A warehouse operator with several small stores needs a walk-behind electric straddle stacker. One person must be able to take a pallet off the floor, carry it down an aisle and put it on the second rack beam. Many of the pallets have closed bottoms, and widths vary from store to store. The operator owns the trucks and pays for every repair, so its own fitters must be able to reach and change wearing parts with ordinary tools.

The trucks work indoors on dry concrete with worn joints and short ramps, pass through ordinary doors, and charge overnight from a wall socket. They must satisfy ISO 3691-1. About 400 a year are wanted, at a factory cost near 3,500 euros each.

| Need | Target or limit |
|---|---|
| Rated load | 1,000 kg at 600 mm load centre |
| Lift | 3,000 mm, in 35 s or less, laden |
| Top of lowered forks | 80 mm or less |
| Pallets straddled | 800 to 1,200 mm wide |
| Width over forks | adjustable, at least 250 to 700 mm |
| Height, forks down | 2,400 mm or less |
| Overall width when passing doors | 1,350 mm or less |
| Length to fork face, tiller upright | 1,050 mm or less |
| Mass with battery | 850 kg or less |
| Travel speed | 5 to 6 km/h; 2 km/h or less with forks above 600 mm |
| Ramp | 5%, laden: climb and park |
| Floor steps | 5 mm without losing drive |
| One charge | 60 full laden lifts and 5 km |
| Supply | 24 V; recharge in 12 h from 230 V |

# The design

**What the load asks for**

The load's centre lies 600 mm ahead of the fork face. I allow 120 kg for carriage and forks and 105 kg for the inner mast. The truck weighs 735 kg, so 1,735 kg rolls when laden, or 17.0 kN.

**Carrying the load between the wheels**

1. **Long legs, no counterweight.** With its front wheels under the mast, the truck would need about 1,000 × 755 / 537 = 1,400 kg over the drive wheel to balance the load. That breaks the mass limit. The load wheels therefore stand at x = 1,655, ahead of the load centre at 1,500.

2. **Forks between the legs.** Forks above the legs can't enter a closed-bottom pallet. Between them, a 35 mm blade comes down to 70 mm at its top.

3. **Legs that slide in sockets.** Fixed legs wide enough for a 1,200 mm pallet make the truck too wide for the doors. Each leg moves 200 mm in 40 mm steps, is located by a pin and is clamped by four M12 bolts. The clear width between axle ends runs from 958 to 1,358 mm. A wheel carries about 446 kg of load and 120 kg of truck, or 5.6 kN. Where the 90 × 45 × 8 tube leaves its root plates, 607 mm from the wheel, this gives 5,600 × 607 / 22,100 = 154 MPa in S355. M16 clamp bolts could be tightened only to 100 N m, or they would bend plate and floor, and fitters pull an M16 about twice as hard. The bolts are therefore M12, class 8.8: at their usual 80 N m each pulls 80 / (0.2 × 12) = 33 kN, a little above the M16's 100 / (0.2 × 16) = 31. It isn't shown that plate and floor bear this together with the leg's 5.6 × 0.91 = 5.1 kN m. Their bending must be worked out before release, and thickened plate drawn if it is too much; then they are to be tested at that pull.

**Three metres of lift under a low door**

4. **Two-stage mast.** A single-stage mast would always stand about 3.6 m high. Two nested stages close to 2,145 mm. The load's moment, less the chains' share, is about 7.2 kN m, or 3.6 a rail. That is 69 MPa in the outer channel, where the limit switch's holes lie level with a guard screw's, and 69 in the inner one, both S355.

5. **One central ram, doubled by two chains.** Two side rams would open the view, but they double the seals that the operator must change. The ram's stroke is 1,515 mm. The limit switch keeps the last 15 free, and the other 1,500 give 3,000 mm at the forks. The force is 9.81 × (2 × 1,120 + 105) = 23 kN, or 117 bar on the 50 mm bore before friction. The relief valve opens at 160 bar, 31 kN. A 35 mm rod, 1,781 mm long and taken as pinned at its ends while the strap steadies the barrel, would buckle at 48 kN. That is only 2.1 times the working force, and cylinder makers ask about 3.5. The rod is therefore 40 mm: 48 × (40/35)⁴ = 82 kN, or 3.6 times. Friction takes some of that, but the gland steadies the rod too: over its free 1,550 mm it bears 82 × (1,781/1,550)² = 108 kN, 4.7 times.

6. **Hook-on forks, bent from 42CrMo4.** Bending may thin the heel from 35 to 31.5 mm. There each fork sees 4,905 × 617 / 16,500 = 183 MPa in plain bending, before the bend's own concentration. Sprung pins drop into notches and set the spread from 200 to 800 mm.

**A short body**

7. **Battery across the body.** The 24 V, 120 Ah block is 753 mm long and 178 wide. Lengthwise it would add 575 mm. The skirt's inside width of 790 mm takes it crosswise.

8. **Upright motor that turns with the wheel.** Motor and brake are 268 mm long. Lying down, they would sweep round with the steering. Upright, they drive through a spur pair (75:21) and a bevel pair (43:7), 21.9:1 in all, to a 250 mm wheel.
   - Climbing 5% takes 0.85 kN, plus 0.34 for rolling at 2%: 1.19 kN.
   - The motor's peak of 11.4 N m gives 230 N m at the wheel after losses, or 1.84 kN. Its rated 77 N m gives 0.62 kN, enough on the flat.
   - The spring-applied brake's 16 N m could hold 2.8 kN at the floor, so the tyre's grip sets the limit.

9. **Hand steering.** A steering motor with its sensor and controller would cost money on every truck and is one more repair. A four-point ball ring carries the whole drive, and the tiller turns it directly.

10. **Sprung caster.** A fixed fourth wheel can lift the drive wheel off an uneven floor. The caster moves 10 mm up and 8 down on an 81 N/mm spring, preloaded by 18 mm to 1.46 kN. I estimate that at least 2.4 kN stays on the drive wheel. At a friction of 0.6 that is 1.44 kN of grip, more than the ramp needs.

**Keeping the walking operator safe**

11. The brake lifts only while two separate sensors both see the tiller between about 15 and 75 degrees. Let go, a gas spring returns it upright. A belly switch guards the operator against the truck's own tail, and a red knob breaks the battery line itself. A sensor watches the inner mast and calls for 1.5 km/h once the forks pass 500 mm.

12. The skirt's rear edge is 35 mm off the floor, to keep feet from the tyre inside it; the gap to the tyre under steering lock is to be tested. At 50 mm a flat shoe's toe would still slip under. Of the 35 mm a 5% ramp takes 8. A wire guard stands between the operator and the mast.

**Processes at 400 a year**

- Chassis, sockets, legs and carriage: laser-cut plate, sawn bar and tube, welded and powder coated. No dies or moulds need to be made.
- Mast rails: sawn from rolled channel and drilled.
- Hood and battery lid: vacuum-formed ABS. These are large, and an injection tool would weigh heavily on each truck, so their shapes have draft and round edges.
- Tiller head: moulded in glass-filled nylon, as its ribs and bosses can't be vacuum-formed. Small covers are moulded in ABS.
- Gear case: sand-cast iron with one core, bored afterwards. The cover is milled from aluminium plate.
- Shafts, stubs and pins: turned. Spur gears: hobbed and case-hardened.
- Bought: motor, brake, bevel pair, ball ring, bearings, wheels, chains, power pack, battery, controller and charger.

**Cables and hoses**

- The motor, brake, encoder and tiller leads cross the steering axis in one loop with 570 mm free. Full lock of 90 degrees twists it 158 degrees a metre; the cables are made for 180.
- The pressure hose passes through a window in the bulkhead, with burst valves in its end fittings.
- The key and gauge leads have one plug, which frees the hood.

**Order of assembly**

1. Weld and coat the chassis with the outer mast.
2. Build the cylinder and stand it in its seat.
3. Run the carriage into the inner mast from below, bolt on the foot tie, and lower both into the outer mast.
4. Fit strap, chains, keepers, limit switch and guard.
5. Slide in and clamp the legs; slide the forks on from the sides.
6. Fit caster, power pack and electrics.
7. Fit the ball ring, lift the drive in from below, and bolt on the turret.
8. Fit battery, apron, hood and lid, then the tiller.

**Service**

- The hood comes off after four screws, the red knob and one plug.
- A load wheel comes out after one circlip; it runs on 6204 bearings.
- The caster's spring is reset with one screw as the tyres wear.
- Five nuts hold the drive wheel, and the ram's gland takes a pin spanner. That fitters can reach these, the mast rollers and the brake with ordinary tools isn't shown; it is to be tried on the first truck.

**Check against the brief**

| Target | Verdict |
|---|---|
| 1,000 kg at 600 mm | Not shown yet. The stresses worked out above stay below yield, but each pallet adds 120 MPa where the legs' root plates end. Fatigue of the welds there, and bending of the rails' flanges under the rollers, must be worked out before release; welds and stability to be tested |
| 3,000 mm lift in 35 s | Height met: the limit switch stops the ram at 1,500 of its 1,515 mm, so the forks rise 3,000 mm, to 3,070 above the floor. Time 27 s at 55 mm/s of ram, to be tested laden |
| Lowered forks | Met: 70 mm |
| Pallets 800 to 1,200 mm | Met: the 1,278 mm setting leaves 39 mm a side at 1,200 |
| Width over forks | Met: 200 to 800 mm, in steps |
| Height | Met: 2,145 mm |
| Width through doors | Met up to the 1,038 mm setting: 1,187 mm over the axle heads with the legs pushed in, 1,267 there. Open at 1,118: 1,347 leaves 3 mm, which the arms' play in their sockets may use up, so that play must be worked out and perhaps reduced. Missed with a 1,200 mm pallet aboard, at 1,507, and empty too until the legs are reset; the buyer must say whether these pass doors |
| Length to fork face | Met: about 940 mm |
| Mass | Met: 735 kg |
| Speed | The gearing allows 6.4 km/h at 3,000 rpm, so the controller caps the motor at 2,750 rpm, or 5.9 km/h; that cap and the creep speed are to be tested |
| 5% ramp | Force and brake suffice; the climb takes 1.9 times the motor's rated torque, and how long it can do so without overheating is to be worked out; grip to be tested |
| 5 mm steps | Within the caster's travel; to be tested |
| One charge | About 1.6 kWh needed, at 60% lift and 70% drive efficiency, of 2.3 usable; to be tested |
| 24 V, 12 h recharge | 24 V met; 96 Ah at 15 A takes 6.4 h plus the final taper, to be tested |
| ISO 3691-1 | To be tested |
| Cost | Not costed, so open: parts and labour must be priced before release; hand steering, one ram, formed covers and untooled plate serve it |

**Trade-offs**

- The carriage measures 368 mm over its lips, no ISO 2328 class, so it takes only our own forks.
- The central ram stands in the operator's view. This stays open until the view is tested to ISO 3691-1; if it fails, two side rams must replace the one.
- Changing the leg width means slackening four bolts a side.
- The loom's twist has only 12% in hand.

design.py (build123d, millimetres) builds the pieces and their assembly, and ends with product, the parts list, where each made piece names the folder of its shop programs. Its other words: bodies: what moves as one, the first standing still; joins: how the copies of a body hold; joints: a tree, each at 0 in the pose drawn; stops: copies that meet at the end of a range; loops: pins that close a linkage; couples: gears, screws, belts and cables; followers: pushed along until they touch; rolls: how it runs on the floor; springs: their two ends; cables: drawn only; order: each copy with the way it comes from, and how far; show: about six seconds of the product at work; along: threaded on before the wire is fixed; carries: the load of its use; yearly: how many are made in a year; spec: the ratings, loads, sizes and flows of such a product; drives: what moves each axis; tools: tool points with their payload. Part 1 of 5:

FILE: design.py
"""Walk-behind straddle stacker, 24 V, 1000 kg at 600 mm, 3000 mm lift. +x runs to the fork tips, +y to the operator's left."""

import functools
import math
from itertools import accumulate

from build123d import *


X, Y, Z = Vector(1, 0, 0), Vector(0, 1, 0), Vector(0, 0, 1)
SIDES = (-1, 1)  # right, left
BASED = (Align.CENTER, Align.CENTER, Align.MIN)
HUNG = (Align.CENTER, Align.CENTER, Align.MAX)
PRESS, HUB_FIT, BALL_FIT = 0.04, 0.03, 0.015  # interference of a taper cup or a bush, of a hub on the motor's shaft, and of a ball bearing's outer ring
LEAD_IN, SHIM = 1, 1  # chamfer of a seal's or bearing's bore; nominal pack of shim rings, picked at assembly in steps of 0.1
DOWEL_SEAT = 5.99  # for an ISO 2338 m6 pin, as tight as cast iron bears
DOWEL_SLOT = (8, 6.03)  # the first dowel of a pair places the piece; the second, in a slot toward the first, only sets its angle
SHUT_OFF = 3.5  # lean of a moulding's open ends, where the cavity shuts on the core
EDGE_BREAK = 0.3  # of the large steel pieces' cut edges, which are dressed with a flap disc before blasting
PITCH = {3: 0.5, 4: 0.7, 5: 0.8, 6: 1, 8: 1.25, 10: 1.5, 12: 1.75, 16: 2, 20: 2.5}  # ISO 261, coarse

# ---- Lift
STROKE = 1515  # of the ram and inner mast; the chains double it, and the limit switch keeps the last 15 free
RAISED = 168
FORK_Z = 70 + 2 * RAISED  # top of the blades

# ---- Chassis
BODY_W, BODY_REAR, BODY_FRONT = 800, 52, 640
REAR_R, RIGHT_R, LEFT_R = 2400, 125, 190  # the left corner follows the drive
SKIRT_T, CLEARANCE = 5, 35  # a shoe's toe doesn't slip under
INSIDE = BODY_W / 2 - SKIRT_T
RIM_Z, HIGH_RIM_Z, RIM_STEP = 268, 322, (136, 200)
PANEL_X, BULKHEAD_TOP, KINK_R = 276, 720, 30
PANEL_ARCS = [((PANEL_X, 330), (289, 525), (326, 718)), ((326, 718), (344, 751), (377, 763)), ((377, 763), (514, 753), (618, BULKHEAD_TOP))]
VENT_ARC, VENT_STEP, VENT_W = ((442, 550), (497, 545), (553, 532)), (8, -37), 11
DATA_PLATE, DATA_PLATE_AT, DATA_SCREWS = (120, 75, 1), (501, 604), [(i * 54, j * 31.5) for i in SIDES for j in SIDES]
PLATE_T, SEAT_T = 8, 12
BULKHEAD_X = BODY_FRONT - PLATE_T
HOSE_WINDOW, LEAD_HOLE = (-28, 157, 76, 44), (240, 690, 12)
INLET_AT, INLET_CUT, INLET_SCREWS, EARTH_AT = (345, 385), (27.5, 32), (-20, 20), (305, 385)  # fused C14 inlet to IEC 60320
DRIVE_WEB_Y, CASTER_WEB_Y, WEB_FOOT = 20, -134, 70
SHELF_Z, SHELF_X, SHELF_T, SHELF_R, SHELF_TOP = 440, 436, 5, 5, 730
STAY_T, STAY_TOP = 10, 680
TAB_W, TAB_H, TAB_T, TAB_HOLE = 20, 42, 5, 32
SIDE_SCREW_X, REAR_SCREW_Y, CORNER_SCREW, LID_SCREW_Y, SCREW_RISE = 234, (-270, 110), 25, 340, 11
CASTER_X, CASTER_Y, CASTER_H, CASTER_TRAIL, CASTER_D, CASTER_W = 285, -262, 195, 40, 150, 60
CASTER_BOLTS = [(i * 52.5, j * 40) for i in SIDES for j in SIDES]

# ---- Caster's suspension: its spring gives 81 N/mm and 1.5 kN, so the drive wheel keeps 2.4 kN or more over the whole travel
CASTER_PLATE, CARRIER_T, CASTER_DROOP, CASTER_BUMP = (130, 104, 14), 20, 8, 10
CASTER_STOPS = [(s * 52.5, 0) for s in SIDES]
CARRIER_TOP = CASTER_H + CARRIER_T
CASTER_SEAT_Z = CARRIER_TOP + CASTER_BUMP
PLUNGER, SLEEVE = (50, 60, 100), (60.4, 76, 102)  # bore, outside, length
CASTER_WIRE, CASTER_COIL, CASTER_TURNS, CASTER_FREE, CASTER_FITTED = 8, 48, 8, 122, 104
SPRING_PLATE_T, ADJUSTER_L, STOP_SHOULDER = 10, 45, CASTER_BUMP + SEAT_T + CASTER_DROOP
SLEEVE_TOP, ADJUSTER_Z = CASTER_SEAT_Z + SEAT_T + SLEEVE[2], CARRIER_TOP + CASTER_FITTED + SPRING_PLATE_T

# ---- Covers
HOOD_T, LID_T, SEAM = 3.6, 3.5, 0.5
HOOD_DRAFT, HOOD_FRONT, HOOD_TOP, HOOD_SLOPE = 1.2, 372, 797, 19
LEDGE_Z, TURRET_LEDGE_Z, LEDGE_STEP, LEDGE_R, CREST_R, COVE_R = 324, 351, (-5, 75), 11, 14, 8
# height, middle and radius of the motor's bulge, and the x of the valley beside it, of the wall, and of the wall's corner
TOWER = [(290, 208, 103, 266, 228, 264), (420, 208, 102, 268, 230, 268), (550, 221, 100, 280, 236, 281), (685, 266, 97, 313, 248, 306), (820, 330, 92, 366, 268, 340)]
SLOT_W, SLOT_Z, SLOT_R = 310, (356, 455), 12
APRON_Y, APRON_R, APRON_SCREW = (205, 270), 101, 81.5  # the gap under the slot through which the hood lifts off the lowered tiller
POCKET_AT, POCKET_LEAN = (298, -55, 639), (1, -0.25, -0.22)  # the floor follows the wall
BEZEL = [(-52, 8), (32, 42), (38, -48)]  # corners of the key bezel, before rounding
BEZEL_T, KEY_AT, GAUGE_AT, PANEL_HOLE = 2, (14, -4), (-15, 7), 22.5
STOP_X, STOP_Y = 305, -296
STOP_DROP, STOP_BRACKET, STOP_BRACKET_T = 38, (60, 30, 26), 4  # the disconnect's seat under the hood's face; its bracket's width, tail and leg
LID_FRONT, LID_FOOT = BULKHEAD_X + LID_T, BULKHEAD_TOP + SCREW_RISE - TAB_HOLE
LID_VENT, LID_VENT_Y, LID_VENT_Z = (80, 10), range(-270, 271, 90), 737  # let the battery's gas out toward the mast
CROSS_BAR, CROSS_BAR_T, CROSS_BAR_X, CROSS_BAR_TOP = (30, 55), 4, 366, 793  # flange and web; it lies under the seam of hood and lid
CROSS_BAR_EAR = (20, 38)  # width and drop of the ears that lengthen its seams
CROSS_BAR_END, CROSS_BAR_CUT = 22, 16  # height of the ends that are welded to the side panels, and of the corners cut away under the covers' round edges
RIB_Y, RIB_T, RIB_FOOT, RIB_NOSE, RIB_PLAY = range(-225, 226, 150), 5, (770, 746), 12, 1  # under the lid; their noses reach under the cross bar's flange

# ---- Leg sockets and legs
SOCKET_X, SOCKET_W, FLOOR_T, TOP_T = 745, 880, 12, 20
ARM_W, ARM_H, ARM_WALL, ARM_R, ARM_L = 110, 60, 10, 12, 540
BAR_T, BAR_H = 30, 65
SOCKET_PLAY = 3  # for the raw tube's 0.9, the weldment's scatter and four coats of powder
BAR_OFFSET = (ARM_W + SOCKET_PLAY + BAR_T) / 2
SOCKET_D = 2 * BAR_OFFSET + BAR_T
ARM_Z = CLEARANCE + FLOOR_T
DECK_Z = ARM_Z + BAR_H + TOP_T
CLAMP_W, CLAMP_T, PAD_T, CLAMP_BOLTS, CLAMP_WASHER, LEG_PIN_Y = 85, 25, 8, (378, 418), 2.5, 390  # the pad holds the clamp 3 clear of the raw bars; the bolts, class 8.8, are tightened to 80 N m
CLAMP_Y, CLAMP_Z = (SOCKET_W - CLAMP_W) / 2, ARM_Z + ARM_H + PAD_T
LEG_Y, LEG_PITCH, LEG_IN, LEG_OUT = 578, 40, -40, 160  # 1182 to 1582 over the legs
LEG_W, LEG_H, LEG_WALL, LEG_R, LEG_Z, LEG_END = 90, 45, 8, 10, 55, 1598
ROOT_X = SOCKET_X - ARM_W / 2
ROOT_LOW, ROOT_HIGH, ROOT_KNEE, ROOT_END, CAP_T, CAP_R = 45, 133, 85, 358, 5, 5
LOAD_X, LOAD_D, LOAD_W, AXLE_D = 1655, 98, 82, 20
AXLE_SHIM = 2  # the packs under the circlip (0 to 4) and beside the wheel (0 to 2 each) take up the raw tube's width
AXLE_GRIP, WHEEL_SPACER = LEG_W + 2 * PLATE_T + AXLE_SHIM + 0.3, (LEG_W - LOAD_W) / 2 - SHIM - 0.2
LEG_PIN_GROOVE, LEG_PIN_HEAD = (62, 70), (90, 103)
LEG_PIN_L = CLAMP_T + PAD_T + ARM_H - ARM_WALL / 2  # it ends in the arm's lower wall
CHEEK_OUTLINE = [(-129, 6), (-129, 55), (-110, 62), (9, 62), (47, 46), (58, 24), (58, -22), (20, -28), (-24, -28), (-70, 2)]
NOSE_L, NOSE_T = 36, 6

# ---- Mast
MAST_X, RAIL_D, RAIL_T = 758.5, 105, 12
OUTER_Y, OUTER_FLANGE, OUTER_L = 288, 50, 2000
INNER_Y, INNER_FLANGE, BEAM_T, MAST_CLOSED = 228, 42, 25, 2145
INNER_L = MAST_CLOSED - BEAM_T - DECK_Z
RAIL_REAR, RAIL_FRONT = MAST_X - RAIL_D / 2, MAST_X + RAIL_D / 2
TIE_T, TIE_R = 10, 12
TOP_TIE_X, TOP_TIE_H, LOW_TIE_X, LOW_TIE_H, LOW_TIE_Z = 647, 50, 682, 90, 1800
TOP_TIE_Z = DECK_Z + OUTER_L - TOP_TIE_H / 2
GUIDE_Z, GUIDE_PITCH, GUIDE_H = 2116, 60, 30
MAST_ROLLERS, FOOT_TIE_Z = (55, 408), 15.5  # above the inner rail's foot
FOOT_TIE, FOOT_TIE_OFF, FOOT_BOLT_Y = (20, 2 * (INNER_Y + 4), 25), 6, 200  # on the fork side, 120 from the guard's outer face; its ends stand out, so that the limit switch sees them and not the rail
ROLLER_D, ROLLER_W, ROLLER_RIM, ROLLER_BORE, SPIGOT_D = 80.4, 26, 31.5, 30, 25
STUB_COLLAR, PULLEY_COLLAR, STUB_SEAT = 14, 9.7, 12
MAST_SHIM, SIDE_PLAY = 2, 0.5  # the packs behind rollers and guide pads are picked from 0 to 4 for this play
CROSSHEAD, CROSSHEAD_Z, PULLEY_Z, ROD_SEAT = (55, 130, 60), 2022 + RAISED, 2057 + RAISED, 15
POST = (40, 45, MAST_CLOSED - BEAM_T + RAISED - CROSSHEAD_Z - CROSSHEAD[2])
CHAIN_Y, PULLEY_D, PULLEY_RIM, PULLEY_W, CHAIN_H = 85, 76, 96, 30, 11  # leaf chain LH0844
PULLEY_BEARING, PULLEY_STUB_L = 20.6, 37  # width of a 3205
KEEPER_W, KEEPER_T, KEEPER_LINE = 25, 3, [(-15, 0), (52, 0), (52, -30)]  # from the stub's end up, and in over the chain with 3 to spare
CHAIN_R = (PULLEY_D + CHAIN_H) / 2
ANCHOR_T, STRAP_D = 25, 12
STRAP_PLAY, STRAP_FLOAT, STRAP_NOTCH = 0.5, 5, (-48, 25)  # the barrel may lean forward with the inner mast; floor and width of the notches for the inner nuts
WIRE_D, WIRE_PITCH, WIRE_L, UPRIGHT, UPRIGHT_Y = 3, 20, 530, (3, 10), (-234, -CHAIN_Y, CHAIN_Y, 234)
LOW_WIRES, HIGH_WIRES = range(710, 1731, WIRE_PITCH), range(1870, 2071, WIRE_PITCH)
CLIP_Y, CLIP_Z, CLIP_W, CLIP_T, CLIP_POST = 252, (720, 920, 1280, 1660, 1880, 2040), 24, 2, 6
WIRE_X = RAIL_REAR - CLIP_POST - WIRE_D / 2
LIMIT_BODY, LIMIT_GAP, LIMIT_EARLY, LIMIT_SLOT, LIMIT_SCREWS = (12, 38, 40), 2, 15, 20, (18, 30)  # the foot tie's end passes it so far before the ram's stop
LIMIT_Y, LIMIT_Z = FOOT_TIE[1] / 2 + LIMIT_GAP, DECK_Z + FOOT_TIE_Z + FOOT_TIE[2] / 2 + STROKE - LIMIT_EARLY
CREEP_AT, CREEP_D, CREEP_L, CREEP_GAP = (207, DECK_Z + 215), 18, 90, 4  # sees the inner rail until the forks are 500 up
LEAD_Y, LEAD_OFF, LEAD_CLIP_Z = 214, 6.5, (790, 1190, 1590)  # the limit switch's lead on the guard

# ---- Cylinder
BARREL_D, BORE_D, ROD_D = 60, 50, 40
BASE_H, PORT_Z, PORT_FLAT = 50, 25, 27
BASE_SPIGOT, BASE_SCREW_DROP, BASE_SCREW_L = 30, 6, 20
DRAIN_RELIEF, THROAT_D, MOUTH_D, MOUTH_ANGLE = 53, 50.5, 50.9, 15  # the seal's lip passes clear of the drain, and two cones, the collar's and the barrel's, close it to the bore
BARREL_TOP, COLLAR_TOP, GLAND_THREAD, GLAND_DEPTH, DRAIN_Z = 1925, 1982, 56, 36, 1937
PISTON_L, PISTON_FOOT_D, PISTON_STUD, SEAL_GROOVE, BAND_GROOVE, BAND_D = 60, 49, 35, (-50, -42), (-36, -21), 47
ROD_PILOT, ROD_CHAMFER = (22, 10), (1.8, 15)  # the piston's spigot, H7/g6; length and angle of the lead-in for gland and wiper
STOP_TUBE = (41, 45, 175)  # keeps piston and gland apart at full stroke, and lets the piston sweep the air from the barrel's foot
ROD_Z = COLLAR_TOP - GLAND_DEPTH - STOP_TUBE[2] - STROKE + RAISED
ROD_L = CROSSHEAD_Z + ROD_SEAT - ROD_Z

# ---- Carriage and forks
FORK_X, FORK_T, FORK_W, FORK_L, FORK_H, FORK_Y = 900, 35, 100, 1070, 464, 185
HEEL_R, TAPER_X, TIP_T, TIP_R = 20, 430, 10, 42
FACE_X = FORK_X - FORK_T
CARRIAGE_W, CARRIAGE_T, CARRIAGE_BAR = 874, 25, 72
LIP_T, LIP_H = 16, 12
LOW_LIP_Z, TOP_LIP_Z = FORK_Z + 36, FORK_Z + 404
CARRIAGE_GAP = TOP_LIP_Z - LOW_LIP_Z - 2 * CARRIAGE_BAR
NOTCH_Y, NOTCH_W, NOTCH_H = (50, 115, FORK_Y, 250, 350), 8, 8
HOOK_W, HOOK_D, TOP_HOOK, LOW_HOOK, LATCH_X, LATCH_LIFT = 80, 30, 22.5, 18.5, -13, 8
HOOK_LEAD_IN = 4  # the lower hook is flush with its bar's back, and passes the leg socket with 8.5
END_STOP_Y, END_STOP_DROP = NOTCH_Y[-1] + FORK_W / 2 + 9, 26
END_POST_W, END_POST_T, END_POST_Y, FACE_PLATE_W, FACE_PLATE_T, FACE_PLATE_Y = 50, 15, 407, 150, 12, 150
CHEEK_Y, CHEEK_T, CARRIAGE_ROLLERS = 168, 15, (FORK_Z + 134, FORK_Z + 474)
LUG_Z, LUG_T = FORK_Z + 194, 15

STEER_X, STEER_Y = 208, 190
WHEEL_D, WHEEL_W, STUD_CIRCLE = 250, 70, 80
AXLE_Z = WHEEL_D / 2
MODULE, PINION_TEETH, GEAR_TEETH, BEVEL_RATIO, BACKLASH = 1.5, 21, 75, 43 / 7, 0.1
GEAR_Y = -MODULE * (PINION_TEETH + GEAR_TEETH) / 2
GEAR_Z, GEAR_W, GEAR_BORE = 268, 15, 14
CASE_R, CASE_BORE, CASE_NECK, CASE_FACE, CAP_CIRCLE = 72, 120, -10, -103, 132
INNER_CUP, OUTER_CUP = -41, -83.75  # seats of the wheel shaft's taper bearings
COLUMN_R, COLUMN_BORE, COLUMN_FOOT = 31, 47 - BALL_FIT, 176
TAPER_W, TAPER_CONE, TAPER_CUP, TAPER_RACE = 15.25, 14, 12, (18.2, 21)  # two 30204 stand back to back on the pinion: 11 kN under the brake, against a static rating of 28
LOW_CONE, HIGH_CONE = 188, 260  # their back faces
LOW_CUP, HIGH_CUP = LOW_CONE + TAPER_W, HIGH_CONE - TAPER_W
CIRCLIP_T, CIRCLIP_GROOVE = 1.75, (49.5, 1.85)  # DIN 472; each cup bears on one
PINION_CLIPS, PINION_GROOVES = (LOW_CUP, HIGH_CUP - CIRCLIP_T), (LOW_CUP + CIRCLIP_T - CIRCLIP_GROOVE[1], HIGH_CUP - CIRCLIP_T)
GEAR_SPLINE = (6, 16, 20, 4)  # ISO 14: ribs, minor and major diameter, width; 46 MPa under the brake
SPLINE = {"teeth": 24, "module": 1.25, "angle": 20, "shift": 0.6}  # involute, under the crown wheel; 25 MPa under the brake; 20 degrees and full depth as a gear hob cuts it, not 30 as in DIN 5480
SPLINE_HUB, SPLINE_SHAFT, SPLINE_PLAY = (29, 34.5), (28.4, 34), 0.02  # minor and major diameters, and the play at the flanks
SHAFT_NECK, NECK_D, NECK_FILLET = (-62, -48), 28, 2  # the hob runs out between the spline and the crown wheel's pilot
FLANGE_Z, CASE_TOP, GEAR_ROOF, COVER_STEP, RING_Z, MOTOR_Z = 254, 266, 284, 291, 303, 305
HEAD_R, BOWL_R = 96, 66
CASE_BOLTS, CASE_DOWELS = [(s * u, v) for s in SIDES for u, v in ((72, -45), (60, 42))], [(s * 66, 0) for s in SIDES]
DOWEL_DEPTH = 10  # in the cover
SEAT_Z, RING_BORE, RING_D, RING_H, OUTER_RING_H, INNER_CIRCLE, OUTER_CIRCLE = 294, 132, 260, 26, 21, 168, 230
MOTOR_D, MOTOR_L, MOTOR_CIRCLE, MOTOR_PILOT, BRAKE_D, BRAKE_H, BRAKE_CIRCLE = 124, 220, 64, 40, 128, 48.4, 112
MOTOR_SHAFT, BRAKE_BORE, ENCODER_SCREWS = 17, 19, [(0, s * 23) for s in SIDES]
STEER_LUG_W, STEER_LOCKS = 20, (-90, 82)  # at 82 the truck turns about the middle of its load axle, and the grips clear the hood
RING_DOWELS, RING_DOWEL_OUT = [(s * OUTER_CIRCLE / 2, 0) for s in SIDES], 8  # pressed into the ring

# ---- Turret and tiller
TURRET_Z, TURRET_FLANGE_T, TURRET_D, TURRET_WALL, TURRET_TOP = RING_Z + RING_H, 12, 140, 5, 440
SHROUD_R, SHROUD_T, SHROUD_Z, SHROUD_NOSE, SHROUD_GAP, SHROUD_DRAFT = 100, 3, (360, 447), (-178, 55), 44.5, 1
SHROUD_STEP = (-SHROUD_R - 12, -SHROUD_R - 15, 10)  # foot, top and rise of the step in its lower edge
SHROUD_SCREW_Z, SHROUD_SCREWS, SHROUD_POST = 385, (38, 90), (12, 26.3)
HINGE_X, HINGE_Z, TILT = -162, 412, 90
TILLER_W, TILLER_WALL, TILLER_R, TILLER_START = 40, 2, 4, 25
KNEE_Z, KNEE_ANGLE, KNEE_R, SHIN_L, NECK_ANGLE, NECK_R, NECK_L, SOCKET_L = 243, 20, 250, 232, 27, 110, 56, 55
EAR_T, EAR_R = 10, 17
JAW_Y, JAW_T, JAW_FOOT = TILLER_W / 2 + EAR_T + 1.5, 10, 20
JAW_STEP = 50  # from here to the turret's tube the jaws are no higher than it, and pass under the hood's edge at full lock
BRIDGE_X, BRIDGE_Z, BRIDGE, BUFFER_Z = 26, 24, (12, 2 * JAW_Y, 18), 33
DRIVE_ZONE, LOBE_R, LOBE_TAIL = (15, 75), 42, 34  # only between these tilts does each ear's lobe stand before its sensor; its tail hooks under the gas spring's pin
SENSOR_ANGLE, SENSOR_Y, SENSOR_GAP, SENSOR_L = -40, (TILLER_W + EAR_T) / 2, 1, 26  # both point at the hinge from below
SENSOR_LUG, SENSOR_FREE = (2 * (JAW_Y + JAW_T), 20, 8), 8  # the heads stand so far out of the lug, in a notch of the jaws
SPRING_FOOT, SPRING_HEAD = (-10, -22), (5, 188)  # pins of the gas spring, from the hinge
SPRING_OPEN, SPRING_STROKE = 216, 40  # it still has 5.5 to go with the tiller upright
EAR_NOSE_GAP, EAR_NOSE_H = 1.5, 10  # the ear meets the bridge 2 degrees past upright
HEAD_SIDE, HEAD_DEPTH, HEAD_FLAT, HEAD_EDGE = [(0, 25), (130, 45), (240, 37)], 35, 90, 10  # along and half width; half depth, where it is reached, and the edge's radius
HEAD_WALL, HEAD_DRAFT, HEAD_TIP, TIP_ARC = 3, 2, 232, 52
HEAD_BLEND, RIB_BLEND = HEAD_WALL / 2, HEAD_WALL / 4  # inside corners between walls, and at the roots of ribs and bosses
WING, WING_T = [(20, 0), (32, 84), (102, 92), (146, 36)], 34
WING_POCKET_AT, WING_POCKET = (74, 62), (28, 22, 6)
GRIP, GRIP_D, GRIP_BEND, GRIP_END = [(44, 60), (56, 140), (162, 178), (185, 102), (185, 60)], 28, 42, 66
THROTTLE_X, BUTTERFLY_Y, BUTTERFLY_W, BUTTERFLY_T, BUTTERFLY_HUB = 195, 46, 18, 2, 8
THROTTLE_HOLE = 8.6
BUTTERFLY = [(-27, -14), (-20, -25), (2, -18), (14, -34), (26, -30), (20, 0), (26, 30), (14, 34), (2, 18), (-20, 25), (-27, 14), (-19, 0)]
NECK_BOLTS, NECK_SEAT, SHELL_SCREWS = (18, 42), 23.5, [(x, s * y) for x, y in ((160, 27), (109, 159), (185, 82)) for s in SIDES]
HORN_X, CREEP_X, KEY_HOLE = 150, 188, 12
BELLY_PAD, BELLY_T, BELLY_TRAVEL = (74, 66, 10), 2.5, 3
BELLY_PIN, BELLY_PIN_Y, BELLY_RIB_Y, BELLY_ROOM = (6, 35, 10, 2), 18, 26.5, 10  # the pins' shank, length, head and its height; from the head's tip to the pad's ceiling
BELLY_WIRE, BELLY_COIL, BELLY_TURNS, BELLY_FREE = 0.9, 13.5, 3, 14
BELLY_RIB_T, SWITCH_TRAVEL = 2.4, 4  # the pad bottoms on the head before the switch does
BOARD, BOARD_X, BOARD_Z = (84, 54, 1.6), 108, -20
BOARD_PLUGS = {"loom": (-33, 10, 90), "throttle": (33, -12.5, 90), "belly": (33, -1.2, 90), "horn": (33, 7, 90), "creep": (33, 14.2, 90), "lift": (-18, -21, 0), "lower": (-18, 21, 0)}  # x, y, turn
BOARD_HOLES = [(i * 38, j * 23) for i in SIDES for j in SIDES]

# ---- Battery, power pack and electrics
BATTERY, BATTERY_STOP, BATTERY_STOP_Z = (178, 753, 240), (5, 400, 25), 500
BATTERY_X, TIE_ROD_Y = (SHELF_X + SHELF_T + BULKHEAD_X) / 2, BATTERY[1] / 2 + 5.5
TIE_ROD_L, TIE_ROD_Z = 275, 702
BATTERY_TOP = SHELF_Z + SHELF_T + BATTERY[2]
PACK_X, PACK_Y, PACK_Z, PACK_BOLTS, PACK_BOLT_Z = 350, -57, 270, (-30, 30), 15
TANK = (275, 128, 178)  # its bottom is 45 above the skirt's edge and 10 above the webs beside it
PACK_SCREWS, TANK_NECK = [(i * 44, j * 44) for i in SIDES for j in SIDES], (90, 12)
HEAT_PLATE = (220, 170, 6)
# on the shelf's upright: y, z, and the spots of the M5 screws
CONTROLLER = (-275, 540, [(i * 80, j * 60) for i in SIDES for j in SIDES])
CHARGER = (260, 590, [(i * 100, j * 45) for i in SIDES for j in SIDES])
CONTACTOR = (-190, 672, [(0, j * 38) for j in SIDES])
FUSES = (-95, 555, [(i * 55, 0) for i in SIDES])
PLUG = (0, 675, [(i * 12, -25) for i in SIDES])  # only its lower half is screwed down
HORN = (80, 520, [(0, -48)])
CHARGER_FUSE = (85, 620, [(i * 34, 0) for i in SIDES])
HOOD_PLUG = (-95, 660, [(13, j * 18) for j in SIDES])
ELECTRICS = (CONTROLLER, CHARGER, CONTACTOR, FUSES, PLUG, HORN, CHARGER_FUSE, HOOD_PLUG)
BRACKET, BRACKET_T, BRACKET_HOLE, BRACKET_SCREWS = (22, 30, 72), 4, 62, [(14, s * 8) for s in SIDES]  # foot, width and arm of the loom's bracket
LOOM_D, P_CLIP_T, P_CLIP_W, P_CLIP_TAB = 22, 3, 12, 24
BRAKE_BRACKET, BAR_CLIP = (30, P_CLIP_TAB), (-90, 752)  # x and y of the bracket on the brake's back; y and z of the clip's screw in the cross bar
DISCONNECT, DISCONNECT_STUDS = (56, 48, 70), (-14, 14)


# ======== Tools of the drawing


def sin(degrees):
    return math.sin(math.radians(degrees))


def cos(degrees):
    return math.cos(math.radians(degrees))


def tan(degrees):
    return math.tan(math.radians(degrees))


def circle_of(d, count, start=0):
    return [(d / 2 * cos(start + 360 * k / count), d / 2 * sin(start + 360 * k / count)) for k in range(count)]


def place(x, y, z, up=Z, along=None):
    """A piece's place: its origin, and where its z and x point."""
    return Plane((x, y, z), along or (X if abs(Vector(up).X) < 0.9 else Y), up).location


def half_section(*corners):
    """A section of (radius, z) corners, to revolve about Z."""
    with BuildSketch(Plane.XZ) as section:
        Polygon(*corners, align=None)
    return section.sketch


def block(x, y, z, mode=Mode.ADD):
    """A box from three (low, high) pairs."""
    with Locations((min(x), min(y), min(z))):
        Box(abs(x[1] - x[0]), abs(y[1] - y[0]), abs(z[1] - z[0]), align=Align.MIN, mode=mode)


def bosses(d, height, up, *spots):
    with Locations(*[place(*spot, up) for spot in spots]):
        Cylinder(d / 2, height, align=BASED)


def cones(d, z0, z1, draft, spots, mode=Mode.ADD):
    """Moulded bosses or pockets along z, d across at z0."""
    with Locations(*[(x, y, z0) for x, y in spots]):
        Cone(d / 2, d / 2 + (z1 - z0) * tan(draft), z1 - z0, align=BASED, mode=mode)


def holes(d, depth, up, *spots):
    """Plain holes that go in at the spots of a face that looks up."""
    with Locations(*[place(*spot, up) for spot in spots]):
        Cylinder(d / 2, depth, align=HUNG, mode=Mode.SUBTRACT)


def drilled(d, depth, up, *spots):
    """Blind holes that end in the drill's point."""
    holes(d, depth, up, *spots)
    with Locations(*[place(*(Vector(spot) - up * depth), -up) for spot in spots]):
        Cone(d / 2, 0, d / 2 / tan(59), align=BASED, mode=Mode.SUBTRACT)


def tapped(d, depth, up, *spots, pitch=None):
    """Blind threads, drilled two pitches deeper than they are tapped."""
    pitch = pitch or PITCH[d]
    drilled(d - pitch, depth + 2 * pitch, up, *spots)
    holes(d, depth, up, *spots)


def lead_in(d, size, up, *spots):
    """A chamfer at the mouth of a bore."""
    with Locations(*[place(*spot, up) for spot in spots]):
        Cone(d / 2, d / 2 + size, size, align=HUNG, mode=Mode.SUBTRACT)


def break_edges(faces, dress=chamfer):
    """A small chamfer or round along the rim of the faces."""
    edges = [edge for face in faces for edge in face.edges()]
    dress([edge for edge in edges if edges.count(edge) == 1], EDGE_BREAK)


def dowel_slot(dowels, z=0):
    with BuildSketch(Plane.XY.offset(z)) as slot:
        with Locations(dowels[1]):
            SlotOverall(*DOWEL_SLOT)
    return slot.sketch


def hexagon(flats, z0, z1, mode=Mode.ADD):
    with BuildSketch(Plane.XY.offset(z0)) as outline:
        RegularPolygon(flats / 2, 6, major_radius=False)
    extrude(outline.sketch, z1 - z0, mode=mode)


def ring(bore, outside, width):
    with BuildPart() as part:
        Cylinder(outside / 2, width, align=BASED)
        Hole(bore / 2)
    return part.part


def coil_spring(wire, outside, length):
    return ring(outside - 2 * wire, outside, length)


def flat_bar(length, width, height):
    with BuildPart() as part:
        Box(length, width, height, align=BASED)
    return part.part


def angle_section(length, height, thickness, radius):
    """A strip bent once, with its outer corner on the origin."""
    with BuildSketch(Plane.XZ) as section:
        Polygon((0, 0), (length, 0), (length, thickness), (thickness, thickness), (thickness, height), (0, height), align=None)
        fillet(section.vertices().sort_by_distance((thickness, thickness))[0], radius)
        fillet(section.vertices().sort_by_distance((0, 0))[0], radius + thickness)
    return section.sketch


def side_plate(corners, thickness):
    """The plate of an (x, z) outline, about y = 0."""
    with BuildSketch(Plane.XZ) as outline:
        Polygon(*corners, align=None)
    extrude(outline.sketch, thickness / 2, both=True)


# ======== Chassis, about the truck's datum on the floor


def body_plan(inset=0, draft=0, front=BODY_FRONT):
    """The body from above; with a draft its sides open toward the mast."""
    rear, fore = (BODY_W / 2 - inset + (x - SIDE_SCREW_X - TAB_W / 2) * tan(draft) for x in (0, front))
    with BuildSketch() as plan:
        Polygon((0, -rear), (front, -fore), (front, fore), (0, rear), align=None)
        with Locations((BODY_REAR + REAR_R, 0)):
            Circle(REAR_R - inset, mode=Mode.INTERSECT)
        fillet(plan.vertices().sort_by(Axis.X)[:2].sort_by(Axis.Y)[1], LEFT_R - inset)
        fillet(plan.vertices().filter_by(lambda v: v.Y < 0).sort_by(Axis.X)[0], RIGHT_R - inset)
    return plan.sketch


def rear_wall_x(y):
    return BODY_REAR + REAR_R - math.sqrt((REAR_R - SKIRT_T) ** 2 - y * y)


def side_panel(grow=0):
    """The tall part of the skirt's sides, which the covers are trimmed round."""
    with BuildSketch(Plane.XZ) as panel:
        with BuildLine():
            for arc in PANEL_ARCS:
                ThreePointArc(*arc)
            Polyline(PANEL_ARCS[-1][-1], (BODY_FRONT, BULKHEAD_TOP), (BODY_FRONT, 0), (PANEL_X, 0), PANEL_ARCS[0][0])
        make_face()
    return panel.sketch.moved(Pos(-grow, 0, grow))


def rim_profile(lift=0):
    """All that lies under the skirt's rim, from behind; it steps up beside the turret."""
    low, high, (y0, y1) = RIM_Z + lift, HIGH_RIM_Z + lift, RIM_STEP
    with BuildSketch(Plane.YZ) as rim:
        Polygon((-BODY_W, 0), (BODY_W, 0), (BODY_W, high), (y1, high), (y0, low), (-BODY_W, low), align=None)
        fillet(rim.vertices().filter_by(lambda v: 0 < v.X < BODY_W), 40)
    return rim.sketch


def skirt_blank():
    with BuildPart() as outline:
        extrude(rim_profile(), PANEL_X)
        extrude(side_panel(), BODY_W, both=True)
        fillet(outline.edges().filter_by(Axis.Y).sort_by_distance(Plane.XZ.from_local_coords(PANEL_ARCS[1][0]))[0], KINK_R)
    with BuildPart() as part:
        extrude(body_plan(), HOOD_TOP)
        extrude(body_plan(SKIRT_T, front=BODY_FRONT + 1), HOOD_TOP, mode=Mode.SUBTRACT)
        add(outline.part, mode=Mode.INTERSECT)
        with BuildSketch(Plane.XZ):
            Polygon((0, 0), (BODY_FRONT, 0), (BODY_FRONT, CLEARANCE), (0, CLEARANCE), align=None)
            with Locations(*[(k * VENT_STEP[0], k * VENT_STEP[1]) for k in range(3)]):
                SlotArc(Edge.make_three_point_arc(*VENT_ARC), VENT_W)
        extrude(amount=BODY_W, both=True, mode=Mode.SUBTRACT)
    return part.part


DATA_SEAT = place(DATA_PLATE_AT[0], -BODY_W / 2, DATA_PLATE_AT[1], -Y)


def make_skirt():
    with BuildPart() as part:
        add(skirt_blank())
        break_edges(part.faces().sort_by(SortBy.AREA)[-10:], fillet)  # both skins: sides, corners and back
        holes(3, SKIRT_T, -Y, *[(DATA_SEAT * Pos(x, y)).position for x, y in DATA_SCREWS])
    return part.part


def make_data_plate():
    with BuildPart() as part:
        with BuildSketch():
            RectangleRounded(*DATA_PLATE[:2], 2)
            with Locations(*DATA_SCREWS):
                Circle(1.7, mode=Mode.SUBTRACT)
        extrude(amount=DATA_PLATE[2])
    return part.part


def make_bulkhead():
    with BuildPart() as part:
        with BuildSketch(Plane.YZ):
            with Locations((0, CLEARANCE)):
                Rectangle(2 * INSIDE, BULKHEAD_TOP - CLEARANCE, align=(Align.CENTER, Align.MIN))
            with Locations(HOSE_WINDOW[:2]):
                SlotOverall(*HOSE_WINDOW[2:], mode=Mode.SUBTRACT)
            with Locations(INLET_AT):
                RectangleRounded(*INLET_CUT, 2, mode=Mode.SUBTRACT)
        extrude(amount=PLATE_T)
        break_edges(part.faces().sort_by(SortBy.AREA)[-2:])
        holes(LEAD_HOLE[2], PLATE_T, X, (PLATE_T, *LEAD_HOLE[:2]))  # gland, M12 x 1.5
        holes(3, PLATE_T, X, *[(PLATE_T, INLET_AT[0] + dy, INLET_AT[1]) for dy in INLET_SCREWS])
        holes(5, PLATE_T, X, (PLATE_T, *EARTH_AT))
        holes(CREEP_D, PLATE_T, X, (PLATE_T, *CREEP_AT))  # M18 x 1
    return part.part


def web_outline(y, top):
    rear = rear_wall_x(abs(y) + PLATE_T / 2)
    return [(rear, WEB_FOOT), (BULKHEAD_X, WEB_FOOT), (BULKHEAD_X, SHELF_Z), (SHELF_X + 15, SHELF_Z), (SHELF_X - 20, top), (rear + 40, top), (rear, RIM_Z - 10)]


def make_drive_web():
    with BuildPart() as part:
        side_plate(web_outline(DRIVE_WEB_Y, SEAT_Z + SEAT_T), PLATE_T)
        break_edges(part.faces().filter_by(Plane.XZ))
    return part.part


def make_caster_web():  # carries the power pack
    with BuildPart() as part:
        side_plate(web_outline(CASTER_WEB_Y, SEAT_Z + SEAT_T), PLATE_T)
        break_edges(part.faces().filter_by(Plane.XZ))
        holes(11, PLATE_T, Y, *[(PACK_X + dx, PLATE_T / 2, PACK_Z + PACK_BOLT_Z) for dx in PACK_BOLTS])
    return part.part


def make_drive_seat():  # about the steering axis
    right = DRIVE_WEB_Y + PLATE_T / 2 - STEER_Y
    with BuildPart() as part:
        with BuildSketch():
            Polygon((-100, right), (BULKHEAD_X - STEER_X, right), (BULKHEAD_X - STEER_X, INSIDE - STEER_Y), (PANEL_X - STEER_X, INSIDE - STEER_Y), (-70, 130), (-131, 52), (-131, -80), align=None)
            Circle(HEAD_R + 5, mode=Mode.SUBTRACT)
        extrude(amount=SEAT_T)
        holes(8, SEAT_T, Z, *[(x, y, SEAT_T) for x, y in circle_of(OUTER_CIRCLE, 8, 22.5)])
        holes(6, SEAT_T, Z, (*RING_DOWELS[0], SEAT_T))
        extrude(dowel_slot(RING_DOWELS), SEAT_T, mode=Mode.SUBTRACT)
    return part.part


def make_caster_seat():  # the plunger, the stop screws and the heads of the caster's bolts pass through it
    with BuildPart() as part:
        block((-80, 80), (-INSIDE - CASTER_Y, CASTER_WEB_Y - PLATE_T / 2 - CASTER_Y), (0, SEAT_T))
        holes(PLUNGER[1] + 2, SEAT_T, Z, (0, 0, SEAT_T))
        holes(20, SEAT_T, Z, *[(x, y, SEAT_T) for x, y in CASTER_BOLTS])
        holes(13, SEAT_T, Z, *[(x, y, SEAT_T) for x, y in CASTER_STOPS])
    return part.part


def make_caster_sleeve():  # greased
    bore, outside, length = SLEEVE
    with BuildPart() as part:
        revolve(half_section((bore / 2 + LEAD_IN, 0), (outside / 2, 0), (outside / 2, length), (bore / 2, length), (bore / 2, LEAD_IN)), Axis.Z)
    return part.part


def make_sleeve_cap():  # its screw sets the spring as the tyres wear
    return ring(16, SLEEVE[1] - 8, SEAT_T)


def make_caster_carrier():
    with BuildPart() as part:
        with BuildSketch():
            RectangleRounded(*CASTER_PLATE[:2], 4)
        extrude(amount=CARRIER_T)
        holes(11, CARRIER_T, Z, *[(x, y, CARRIER_T) for x, y in CASTER_BOLTS])
        holes(10, CARRIER_T, Z, *[(x, y, CARRIER_T) for x, y in CASTER_STOPS])
    return part.part


def make_caster_plunger():
    bore, outside, length = PLUNGER
    with BuildPart() as part:
        revolve(half_section((bore / 2, 0), (outside / 2, 0), (outside / 2, length - LEAD_IN), (outside / 2 - LEAD_IN, length), (bore / 2, length)), Axis.Z)
    return part.part


def make_caster_spring():
    return coil_spring(CASTER_WIRE, CASTER_COIL, CASTER_FITTED)


def make_spring_plate():  # its spigot stands in the spring
    spigot, rim = CASTER_COIL / 2 - CASTER_WIRE - 0.5, CASTER_COIL / 2
    with BuildPart() as part:
        revolve(half_section((0, -8), (spigot - LEAD_IN, -8), (spigot, LEAD_IN - 8), (spigot, 0), (rim, 0), (rim, SPRING_PLATE_T), (0, SPRING_PLATE_T)), Axis.Z)
    return part.part


def make_battery_shelf():  # its upright carries the electrics
    with BuildPart() as part:
        extrude(angle_section(BULKHEAD_X - SHELF_X, SHELF_TOP - SHELF_Z, SHELF_T, SHELF_R), INSIDE, both=True)
        holes(8, SHELF_T, Z, *[(BATTERY_X - SHELF_X, s * TIE_ROD_Y, SHELF_T) for s in SIDES])
        holes(5, SHELF_T, -X, *[(0, y - dy, z + dz - SHELF_Z) for y, z, spots in ELECTRICS for dy, dz in spots])
    return part.part


def cross_bar_outline(depth):
    """From the web's lower edge on."""
    inner, drop = INSIDE - CROSS_BAR_EAR[0], CROSS_BAR_EAR[1]
    side = [(inner - drop, 0), (inner, -drop), (INSIDE, -drop), (INSIDE, CROSS_BAR_END), (INSIDE - CROSS_BAR_CUT, CROSS_BAR_END + CROSS_BAR_CUT), (INSIDE - CROSS_BAR_CUT, depth)]
    with BuildSketch() as outline:
        Polygon(*side, *[(-y, z) for y, z in side[::-1]], align=None)
    return outline.sketch


def make_cross_bar():  # its outer corner on the origin, its web toward +z; carries the covers' edges, the disconnect and the loom
    flange, web = CROSS_BAR
    with BuildPart() as part:
        extrude(angle_section(flange, web + CROSS_BAR_EAR[1], CROSS_BAR_T, CROSS_BAR_T), INSIDE, both=True)
        extrude(Plane((0, 0, web), -Y, X) * cross_bar_outline(web), flange, mode=Mode.INTERSECT)
        holes(5, CROSS_BAR_T, -X, (0, -BAR_CLIP[0], CROSS_BAR_TOP - BAR_CLIP[1]))
    return part.part


STOP_CORNER = (CROSS_BAR_X - STOP_BRACKET_T - STOP_X - STOP_DROP * sin(HOOD_SLOPE)) / cos(HOOD_SLOPE)
STOP_LINE = [(-STOP_BRACKET[1], 0), (STOP_CORNER, 0), (STOP_CORNER + STOP_BRACKET[2] * sin(HOOD_SLOPE), STOP_BRACKET[2] * cos(HOOD_SLOPE))]


def make_stop_bracket():  # about the disconnect's neck; its leg is welded to the cross bar
    with BuildPart() as part:
        extrude(Plane.XZ * bent_strip(STOP_LINE[::-1], STOP_BRACKET_T, STOP_BRACKET_T), STOP_BRACKET[0] / 2, both=True)
        holes(PANEL_HOLE, STOP_BRACKET_T, Z, (0, 0, 0))
    return part.part


def make_loom_bracket():
    foot, width, arm = BRACKET
    with BuildPart() as part:
        extrude(angle_section(foot, arm, BRACKET_T, BRACKET_T), width / 2, both=True)
        holes(5.5, BRACKET_T, Z, *[(x, y, BRACKET_T) for x, y in BRACKET_SCREWS])
        holes(5, BRACKET_T, -X, (0, 0, BRACKET_HOLE))
    return part.part


def make_cover_tab():  # about its thread
    with BuildPart() as part:
        block((-TAB_W / 2, TAB_W / 2), (-TAB_HOLE, TAB_H - TAB_HOLE - 3), (-TAB_T, 0))
        Hole(2.5)
    return part.part


def make_mast_stay():
    rear = SOCKET_X - SOCKET_D / 2
    with BuildPart() as part:
        side_plate([(BODY_FRONT, ARM_Z), (rear, ARM_Z), (rear, DECK_Z), (RAIL_REAR, DECK_Z), (RAIL_REAR, STAY_TOP), (BODY_FRONT, STAY_TOP)], STAY_T)
    return part.part


def make_battery_stop():
    return flat_bar(*BATTERY_STOP)


def make_battery_strap():
    with BuildPart() as part:
        Box(40, 2 * INSIDE - 2, SHELF_T, align=BASED)
        holes(8.5, SHELF_T, Z, *[(0, s * TIE_ROD_Y, SHELF_T) for s in SIDES])
    return part.part


def make_heat_plate():
    with BuildPart() as part:
        with BuildSketch():
            RectangleRounded(*HEAT_PLATE[:2], 6)
            with Locations(*CONTROLLER[2]):
                Circle(3, mode=Mode.SUBTRACT)
        extrude(amount=HEAT_PLATE[2])
    return part.part


# ======== Covers, about the truck's datum


HOOD_CROWN = Plane((HOOD_FRONT, 0, HOOD_TOP), Y, (-sin(HOOD_SLOPE), 0, cos(HOOD_SLOPE)))


def hood_side(x):
    return INSIDE + HOOD_T + (x - SIDE_SCREW_X - TAB_W / 2) * tan(HOOD_DRAFT)


def tower_line(z, middle, radius, valley, wall, corner):
    """Points of the hood's upright face at one height: right corner, wall, valley, the bulge over the motor, left corner."""
    edge, deep = hood_side(corner) - 0.4, valley - middle
    flank = [(valley - 0.2 * deep, radius + 24), (valley - 0.6 * deep, radius + 6), (middle - 0.25 * radius, 0.95 * radius), (middle - 0.74 * radius, 0.66 * radius)]
    points = [(corner, -edge), (wall + 0.45 * (corner - wall), 9 - edge), (wall + 0.08 * (corner - wall), 48 - edge), (wall, -280), (0.78 * wall + 0.22 * valley, -170), (0.25 * wall + 0.75 * valley, -55), (valley, 25),
              *[(x, STEER_Y - y) for x, y in flank], (middle - radius, STEER_Y), *[(x, STEER_Y + y) for x, y in flank[::-1]], (valley, 350), (valley + 8, edge - 14), (valley + 32, hood_side(valley + 32) - 0.4)]
    points = [Vector(x, y, z) for x, y in points]
    spline = Edge.make_spline(points, [Vector(-1, tan(HOOD_DRAFT)), Vector(1, tan(HOOD_DRAFT))], parameters=[0, *accumulate((b - a).length for a, b in zip(points, points[1:]))], scale=False)
    marks = [spline.param_at_point(point) for point in points]
    steps = [a + (b - a) * k / 3 for a, b in zip(marks, marks[1:]) for k in range(3)] + [1]
    return [(spline @ t, spline % t) for t in steps]


def crest(below, above, way, inset):
    """Points of the round edge from the hood's wall, which runs through below and above, over into its top."""
    top, rise = HOOD_CROWN.offset(-inset), (above - below).normalized()
    corner = below + rise * (top.origin - below).dot(top.z_dir) / rise.dot(top.z_dir)
    over = way.cross(rise).cross(top.z_dir).cross(top.z_dir).normalized() * -1
    leg = (CREST_R - inset) * tan(rise.get_angle(over) / 2)
    return [corner - rise * leg * (1 - t) ** 2 + over * leg * t**2 for t in (0, 0.25, 0.5, 0.75, 1)]


@functools.cache
def tower(inset):
    """The hood's upright part, so much under its outer face."""
    front, lines = HOOD_FRONT + 40, [tower_line(*row) for row in TOWER]
    run = [0, *accumulate((b[0] - a[0]).length for a, b in zip(lines[2], lines[2][1:]))]
    columns = []
    for column in zip(*lines):
        points = []
        for k, (point, way) in enumerate(column):
            inward, rise = way.cross(Z), column[min(k + 1, len(column) - 1)][0] - column[max(k - 1, 0)][0]
            points.append(point + inward * inset * math.hypot(1, rise.dot(inward) / rise.Z))
        columns.append(points[:-1] + crest(*points[-2:], (column[-1][1] + column[-2][1]).normalized(), inset))
    sections = []
    for k, points in enumerate(zip(*columns)):
        right, left = (Vector(1, s * tan(HOOD_DRAFT), tan(HOOD_SLOPE) * (k >= len(TOWER) - 1)) for s in SIDES)
        face = Edge.make_spline(points, [-right.normalized(), left.normalized()], parameters=run, scale=False)
        ends = [p + way * (front - p.X) for p, way in ((points[-1], left), (points[0], right))]
        sections.append(Wire([face, *(Edge.make_line(a, b) for a, b in zip([points[-1], *ends], [*ends, points[0]]))]))
    wall, edge = Shell.make_loft(sections[:len(TOWER)]), Shell.make_loft(sections[len(TOWER) - 1:])
    return Solid(Shell([Face(sections[0]), *wall.faces(), *edge.faces(), Face(sections[-1])]))


@functools.cache
def ledge(inset):
    """The hood's step, which rises round the turret and falls a little to the rear."""
    (y0, y1), low, high = LEDGE_STEP, LEDGE_Z, TURRET_LEDGE_Z
    with BuildSketch(Plane.YZ.offset(STEER_X)) as profile:
        Polygon((-BODY_W, 200), (BODY_W, 200), (BODY_W, high), (y1, high), (y0, low), (-BODY_W, low), align=None)
        fillet(profile.vertices().filter_by(lambda v: abs(v.X) < BODY_W), 100)
        if inset:
            offset(amount=-inset)
    with BuildPart() as part:
        extrude(profile.sketch, 300, dir=(cos(HOOD_DRAFT), 0, sin(HOOD_DRAFT)), both=True)
        with BuildSketch(Plane.XY.offset(RIM_Z - 30)):
            add(body_plan(SKIRT_T - HOOD_T + inset, HOOD_DRAFT, HOOD_FRONT + 29))
        extrude(amount=200, mode=Mode.INTERSECT)
        walls = [edge for face in part.faces() if abs(face.normal_at().Z) < 0.01 and face.center().X < HOOD_FRONT for edge in face.edges()]
        fillet([edge for edge in walls if edge.bounding_box().min.Z > RIM_Z], LEDGE_R - inset)
    return part.part

@functools.cache
def cove(inset):
    """The blend from the ledge up into the tower, which runs out at both sides."""
    def met(body, start, way):
        return min(body.find_intersection_points(Axis(start, way)), key=lambda hit: (hit[0] - start).length)

    columns, sections = tower_line(*TOWER[0])[4:-4], []
    for k, (point, way) in enumerate(columns):
        wall = way.cross(Z)
        floor, up = met(ledge(0), point - wall * COVE_R + Z * 100, -Z)
        middle = met(tower(0), floor + Z * COVE_R / up.Z, wall)[0] - wall * COVE_R
        r = COVE_R + inset + (5 if k in (0, len(columns) - 1) else 0.3)
        arc = Edge.make_three_point_arc(middle + wall * r, middle + (wall - up).normalized() * r, middle - up * r)
        sections.append(Wire([arc, *(Edge.make_line(arc @ end, middle + (wall - up) * 1.2 * r) for end in (1, 0))]))
    return Solid.make_loft(sections)


def bezel_outline(grow=0):
    with BuildSketch() as outline:
        Polygon(*BEZEL[::-1], align=None)
        fillet(outline.vertices(), 17)
        if grow:
            offset(amount=grow)
    return outline.sketch


def hood_body(inset, *shapes):
    """Tower, ledge and cove, or the shapes given, with the key's pocket."""
    floor, grow = POCKET.offset(inset), 3 + inset * tan(25)
    with BuildPart() as part:
        add(shapes or [tower(inset), ledge(inset), cove(inset)])
        loft([floor * bezel_outline(grow), floor.offset(-50) * bezel_outline(grow + 50 * tan(40))], mode=Mode.SUBTRACT)
    return part.part


def turret_slot():
    with BuildSketch(Plane.YZ) as slot:
        with Locations((STEER_Y, sum(SLOT_Z) / 2)):
            RectangleRounded(SLOT_W, SLOT_Z[1] - SLOT_Z[0], SLOT_R)
    return slot.sketch


def on_tab(x, y, rim, out):
    return place(x, y, rim + SCREW_RISE, out, Z.cross(out))


def rear_normal(y):
    return Vector(rear_wall_x(y) - BODY_REAR - REAR_R, y).normalized()


CORNER = Vector(BODY_REAR + REAR_R - math.sqrt((REAR_R - LEFT_R) ** 2 - (BODY_W / 2 - LEFT_R) ** 2), BODY_W / 2 - LEFT_R)  # middle of the left corner
CORNER_WAY = Vector(-sin(CORNER_SCREW), cos(CORNER_SCREW))
HOOD_TABS = [on_tab(SIDE_SCREW_X, HOOD_T - hood_side(SIDE_SCREW_X), RIM_Z, Vector(-sin(HOOD_DRAFT), -cos(HOOD_DRAFT))), on_tab(*tuple(CORNER + CORNER_WAY * (LEFT_R - SKIRT_T + 0.1))[:2], HIGH_RIM_Z, CORNER_WAY),
             *[on_tab(rear_wall_x(y), y, RIM_Z, rear_normal(y)) for y in REAR_SCREW_Y]]
APRON_WAY = Vector(-sin(APRON_SCREW), cos(APRON_SCREW))
APRON_TAB = on_tab(*tuple(CORNER + APRON_WAY * (LEFT_R - SKIRT_T + 0.3))[:2], HIGH_RIM_Z - 2.5, APRON_WAY)
TAB_SAG = (0, 0.38, 0.02, 0.02, 0, 0, 0.58)  # of a flat tab in the curved skirt
LID_TABS = [on_tab(BULKHEAD_X - TAB_HOLE * tan(HOOD_DRAFT), s * LID_SCREW_Y, BULKHEAD_TOP, Vector(cos(HOOD_DRAFT), 0, sin(HOOD_DRAFT))) for s in SIDES]
STOP_SEAT = place(STOP_X, STOP_Y, HOOD_TOP - (HOOD_FRONT - STOP_X) * tan(HOOD_SLOPE), HOOD_CROWN.z_dir, Y)
POCKET = Plane(POCKET_AT, Z.cross(Vector(POCKET_LEAN)), POCKET_LEAN)
BEZEL_SEAT = POCKET.offset(-BEZEL_T).location
KEY_SEAT_AT, GAUGE_SEAT_AT = (BEZEL_SEAT * Pos(*at) * Rot(0, 180, 0) for at in (KEY_AT, GAUGE_AT))


def panel_cut(side):
    """The floor of the hood's cut round a side panel, which is routed square to its right side."""
    return Pos(HOOD_FRONT, side * (INSIDE - 8)) * Rot(0, 0, -HOOD_DRAFT) * Pos(-HOOD_FRONT, 0)


def make_hood():
    with BuildPart() as part:
        add(hood_body(0))
        add(hood_body(HOOD_T), mode=Mode.SUBTRACT)
        split(bisect_by=Plane.YZ.offset(HOOD_FRONT), keep=Keep.BOTTOM)
        extrude(rim_profile(SEAM), BODY_FRONT, mode=Mode.SUBTRACT)
        extrude(turret_slot(), BODY_FRONT, mode=Mode.SUBTRACT)
        block((0, STEER_X), APRON_Y, (RIM_Z, SLOT_Z[0] + 10), Mode.SUBTRACT)
        for s in SIDES:
            extrude(panel_cut(s) * side_panel(SEAM), 20, dir=s * Plane(panel_cut(s)).y_dir, mode=Mode.SUBTRACT)
        for d, seats in ((5.5, HOOD_TABS), (PANEL_HOLE, [STOP_SEAT, KEY_SEAT_AT]), (16, [GAUGE_SEAT_AT])):
            with Locations(*seats):
                Cylinder(d / 2, 16, mode=Mode.SUBTRACT)
    return part.part


def apron_body(inset):
    low, width = HIGH_RIM_Z + SEAM, APRON_Y[1] - APRON_Y[0] - 2 * SEAM
    with BuildPart() as reach:
        with BuildSketch(Plane.XY.offset(low)):
            with Locations((0, sum(APRON_Y) / 2)):
                Rectangle(2 * (STEER_X - 30 + inset), width + 2 * inset)
            if not inset:
                with Locations((STEER_X, STEER_Y)):
                    Circle(APRON_R, mode=Mode.SUBTRACT)
        extrude(amount=40, taper=SHUT_OFF)
    with BuildPart() as part:
        with BuildSketch(Plane.XY.offset(low)):
            add(body_plan(SKIRT_T - HOOD_T + inset - 0.35, front=STEER_X + 80))
        extrude(amount=40, taper=1)
        split(bisect_by=Plane((STEER_X, 0, TURRET_LEDGE_Z - inset), Y, (-sin(HOOD_DRAFT), 0, cos(HOOD_DRAFT))), keep=Keep.BOTTOM)
        fillet(part.faces().sort_by(Axis.Z)[-1].edges().sort_by(Axis.X)[:-1], LEDGE_R - inset)
        add(reach.part, mode=Mode.INTERSECT)
    return part.part


def apron_blank():
    with BuildPart() as part:
        add(apron_body(0))
        add(apron_body(HOOD_T), mode=Mode.SUBTRACT)
    return part.part


def make_apron():  # stays on the skirt and fills the hood's gap
    with BuildPart() as part:
        add(apron_blank())
        with Locations(APRON_TAB):
            Cylinder(2.75, 16, mode=Mode.SUBTRACT)
    return part.part


def lid_profile(inset):
    with BuildSketch() as profile:
        with BuildLine():
            crown = ThreePointArc((HOOD_FRONT - 30, HOOD_TOP - 1), (500, 789), (LID_FRONT - (760 - LID_FOOT) * tan(HOOD_DRAFT), 760))
            Polyline(crown @ 1, (LID_FRONT, LID_FOOT), (HOOD_FRONT - 40, LID_FOOT), crown @ 0)
        make_face()
        fillet(profile.vertices().sort_by(Axis.X)[-2], 28)
        if inset:
            offset(amount=-inset)
    return profile.sketch


def lid_body(inset):
    with BuildPart() as part:
        extrude(Plane.XZ * lid_profile(inset), BODY_W, both=True)
        with BuildSketch(Plane.YZ):
            with Locations((0, LID_FOOT)):
                Trapezoid(BODY_W + 4 - 2 * inset, 200, 90 - HOOD_DRAFT, align=(Align.CENTER, Align.MIN))
        extrude(amount=BODY_FRONT, mode=Mode.INTERSECT)
        ends = [edge for face in part.faces() if abs(face.normal_at().Y) > 0.9 for edge in face.edges()]
        fillet([edge for edge in ends if edge.center().X > HOOD_FRONT and edge.center().Z > BULKHEAD_TOP - 10], 14 - inset)
    return part.part


def lid_vents():
    with BuildSketch(Plane.YZ.offset(LID_FRONT)) as vents:
        with Locations(*[(y, LID_VENT_Z) for y in LID_VENT_Y]):
            SlotOverall(*LID_VENT)
    return vents.sketch


def make_battery_lid():
    with BuildPart() as part:
        add(lid_body(0))
        add(lid_body(LID_T), mode=Mode.SUBTRACT)
        block((HOOD_FRONT + 2, BODY_FRONT), (-BODY_W / 2, BODY_W / 2), (BULKHEAD_TOP + SEAM, HOOD_TOP + 10), Mode.INTERSECT)
        for s in SIDES:
            extrude(side_panel(SEAM).moved(Pos(0, s * (INSIDE - 8))), 20, dir=s * Y, mode=Mode.SUBTRACT)
        extrude(lid_vents(), -3 * LID_T, mode=Mode.SUBTRACT)
        with Locations(*LID_TABS):
            Cylinder(2.75, 16, mode=Mode.SUBTRACT)
    return part.part


def make_lid_rib():  # solvent-welded under the lid; its nose holds the lid's rear edge down on the cross bar
    edge, under = CROSS_BAR_X + CROSS_BAR[0] + RIB_PLAY, CROSS_BAR_TOP - CROSS_BAR_T - RIB_PLAY
    tip = edge - RIB_NOSE
    with BuildPart() as part:
        with BuildSketch(Plane.XZ):
            Polygon((tip, RIB_FOOT[0]), (LID_FRONT, RIB_FOOT[1]), (LID_FRONT, HOOD_TOP), (edge, HOOD_TOP), (edge, under), (tip + 6, under), (tip, under - 3), align=None)
            add(lid_profile(LID_T), mode=Mode.INTERSECT)
        extrude(amount=RIB_T / 2, both=True)
    return part.part


def make_key_bezel():
    with BuildPart() as part:
        extrude(bezel_outline(), BEZEL_T)
        holes(PANEL_HOLE, BEZEL_T, Z, (*KEY_AT, BEZEL_T))
        holes(16, BEZEL_T, Z, (*GAUGE_AT, BEZEL_T))
    return part.part


# ======== Leg sockets and legs


def make_socket_floor():
    half, rear = SOCKET_D / 2, BODY_FRONT - SOCKET_X
    with BuildPart() as part:
        block((-half, half), (-SOCKET_W / 2, SOCKET_W / 2), (0, FLOOR_T))
        block((rear, -half), (-OUTER_Y - 20, OUTER_Y + 20), (0, FLOOR_T))
        break_edges(part.faces().filter_by(Plane.XY))
    return part.part


def make_socket_bar():
    with BuildPart() as part:
        Box(BAR_T, SOCKET_W, BAR_H, align=BASED)
        tapped(12, 24, Z, *[(0, s * y, BAR_H) for s in SIDES for y in CLAMP_BOLTS])
    return part.part


def make_leg_stop():  # the arms meet it at the narrowest setting
    return flat_bar(END_POST_W, 2 * (LEG_Y + LEG_W / 2 - ARM_L + LEG_IN), END_POST_T)


def make_socket_top():
    with BuildPart() as part:
        Box(SOCKET_D, SOCKET_W - 2 * CLAMP_W - 6, TOP_T, align=BASED)
        break_edges(part.faces().filter_by(Plane.XY))
        holes(BASE_SPIGOT + 0.5, TOP_T, Z, (MAST_X - SOCKET_X, 0, TOP_T))  # seat of the cylinder
        holes(8, SOCKET_X + SOCKET_D / 2 - MAST_X, X, (SOCKET_D / 2, 0, TOP_T - BASE_SCREW_DROP))  # set screw on its spigot
        drilled(9, 36, X, (SOCKET_D / 2, 0, TOP_T - BASE_SCREW_DROP))
    return part.part
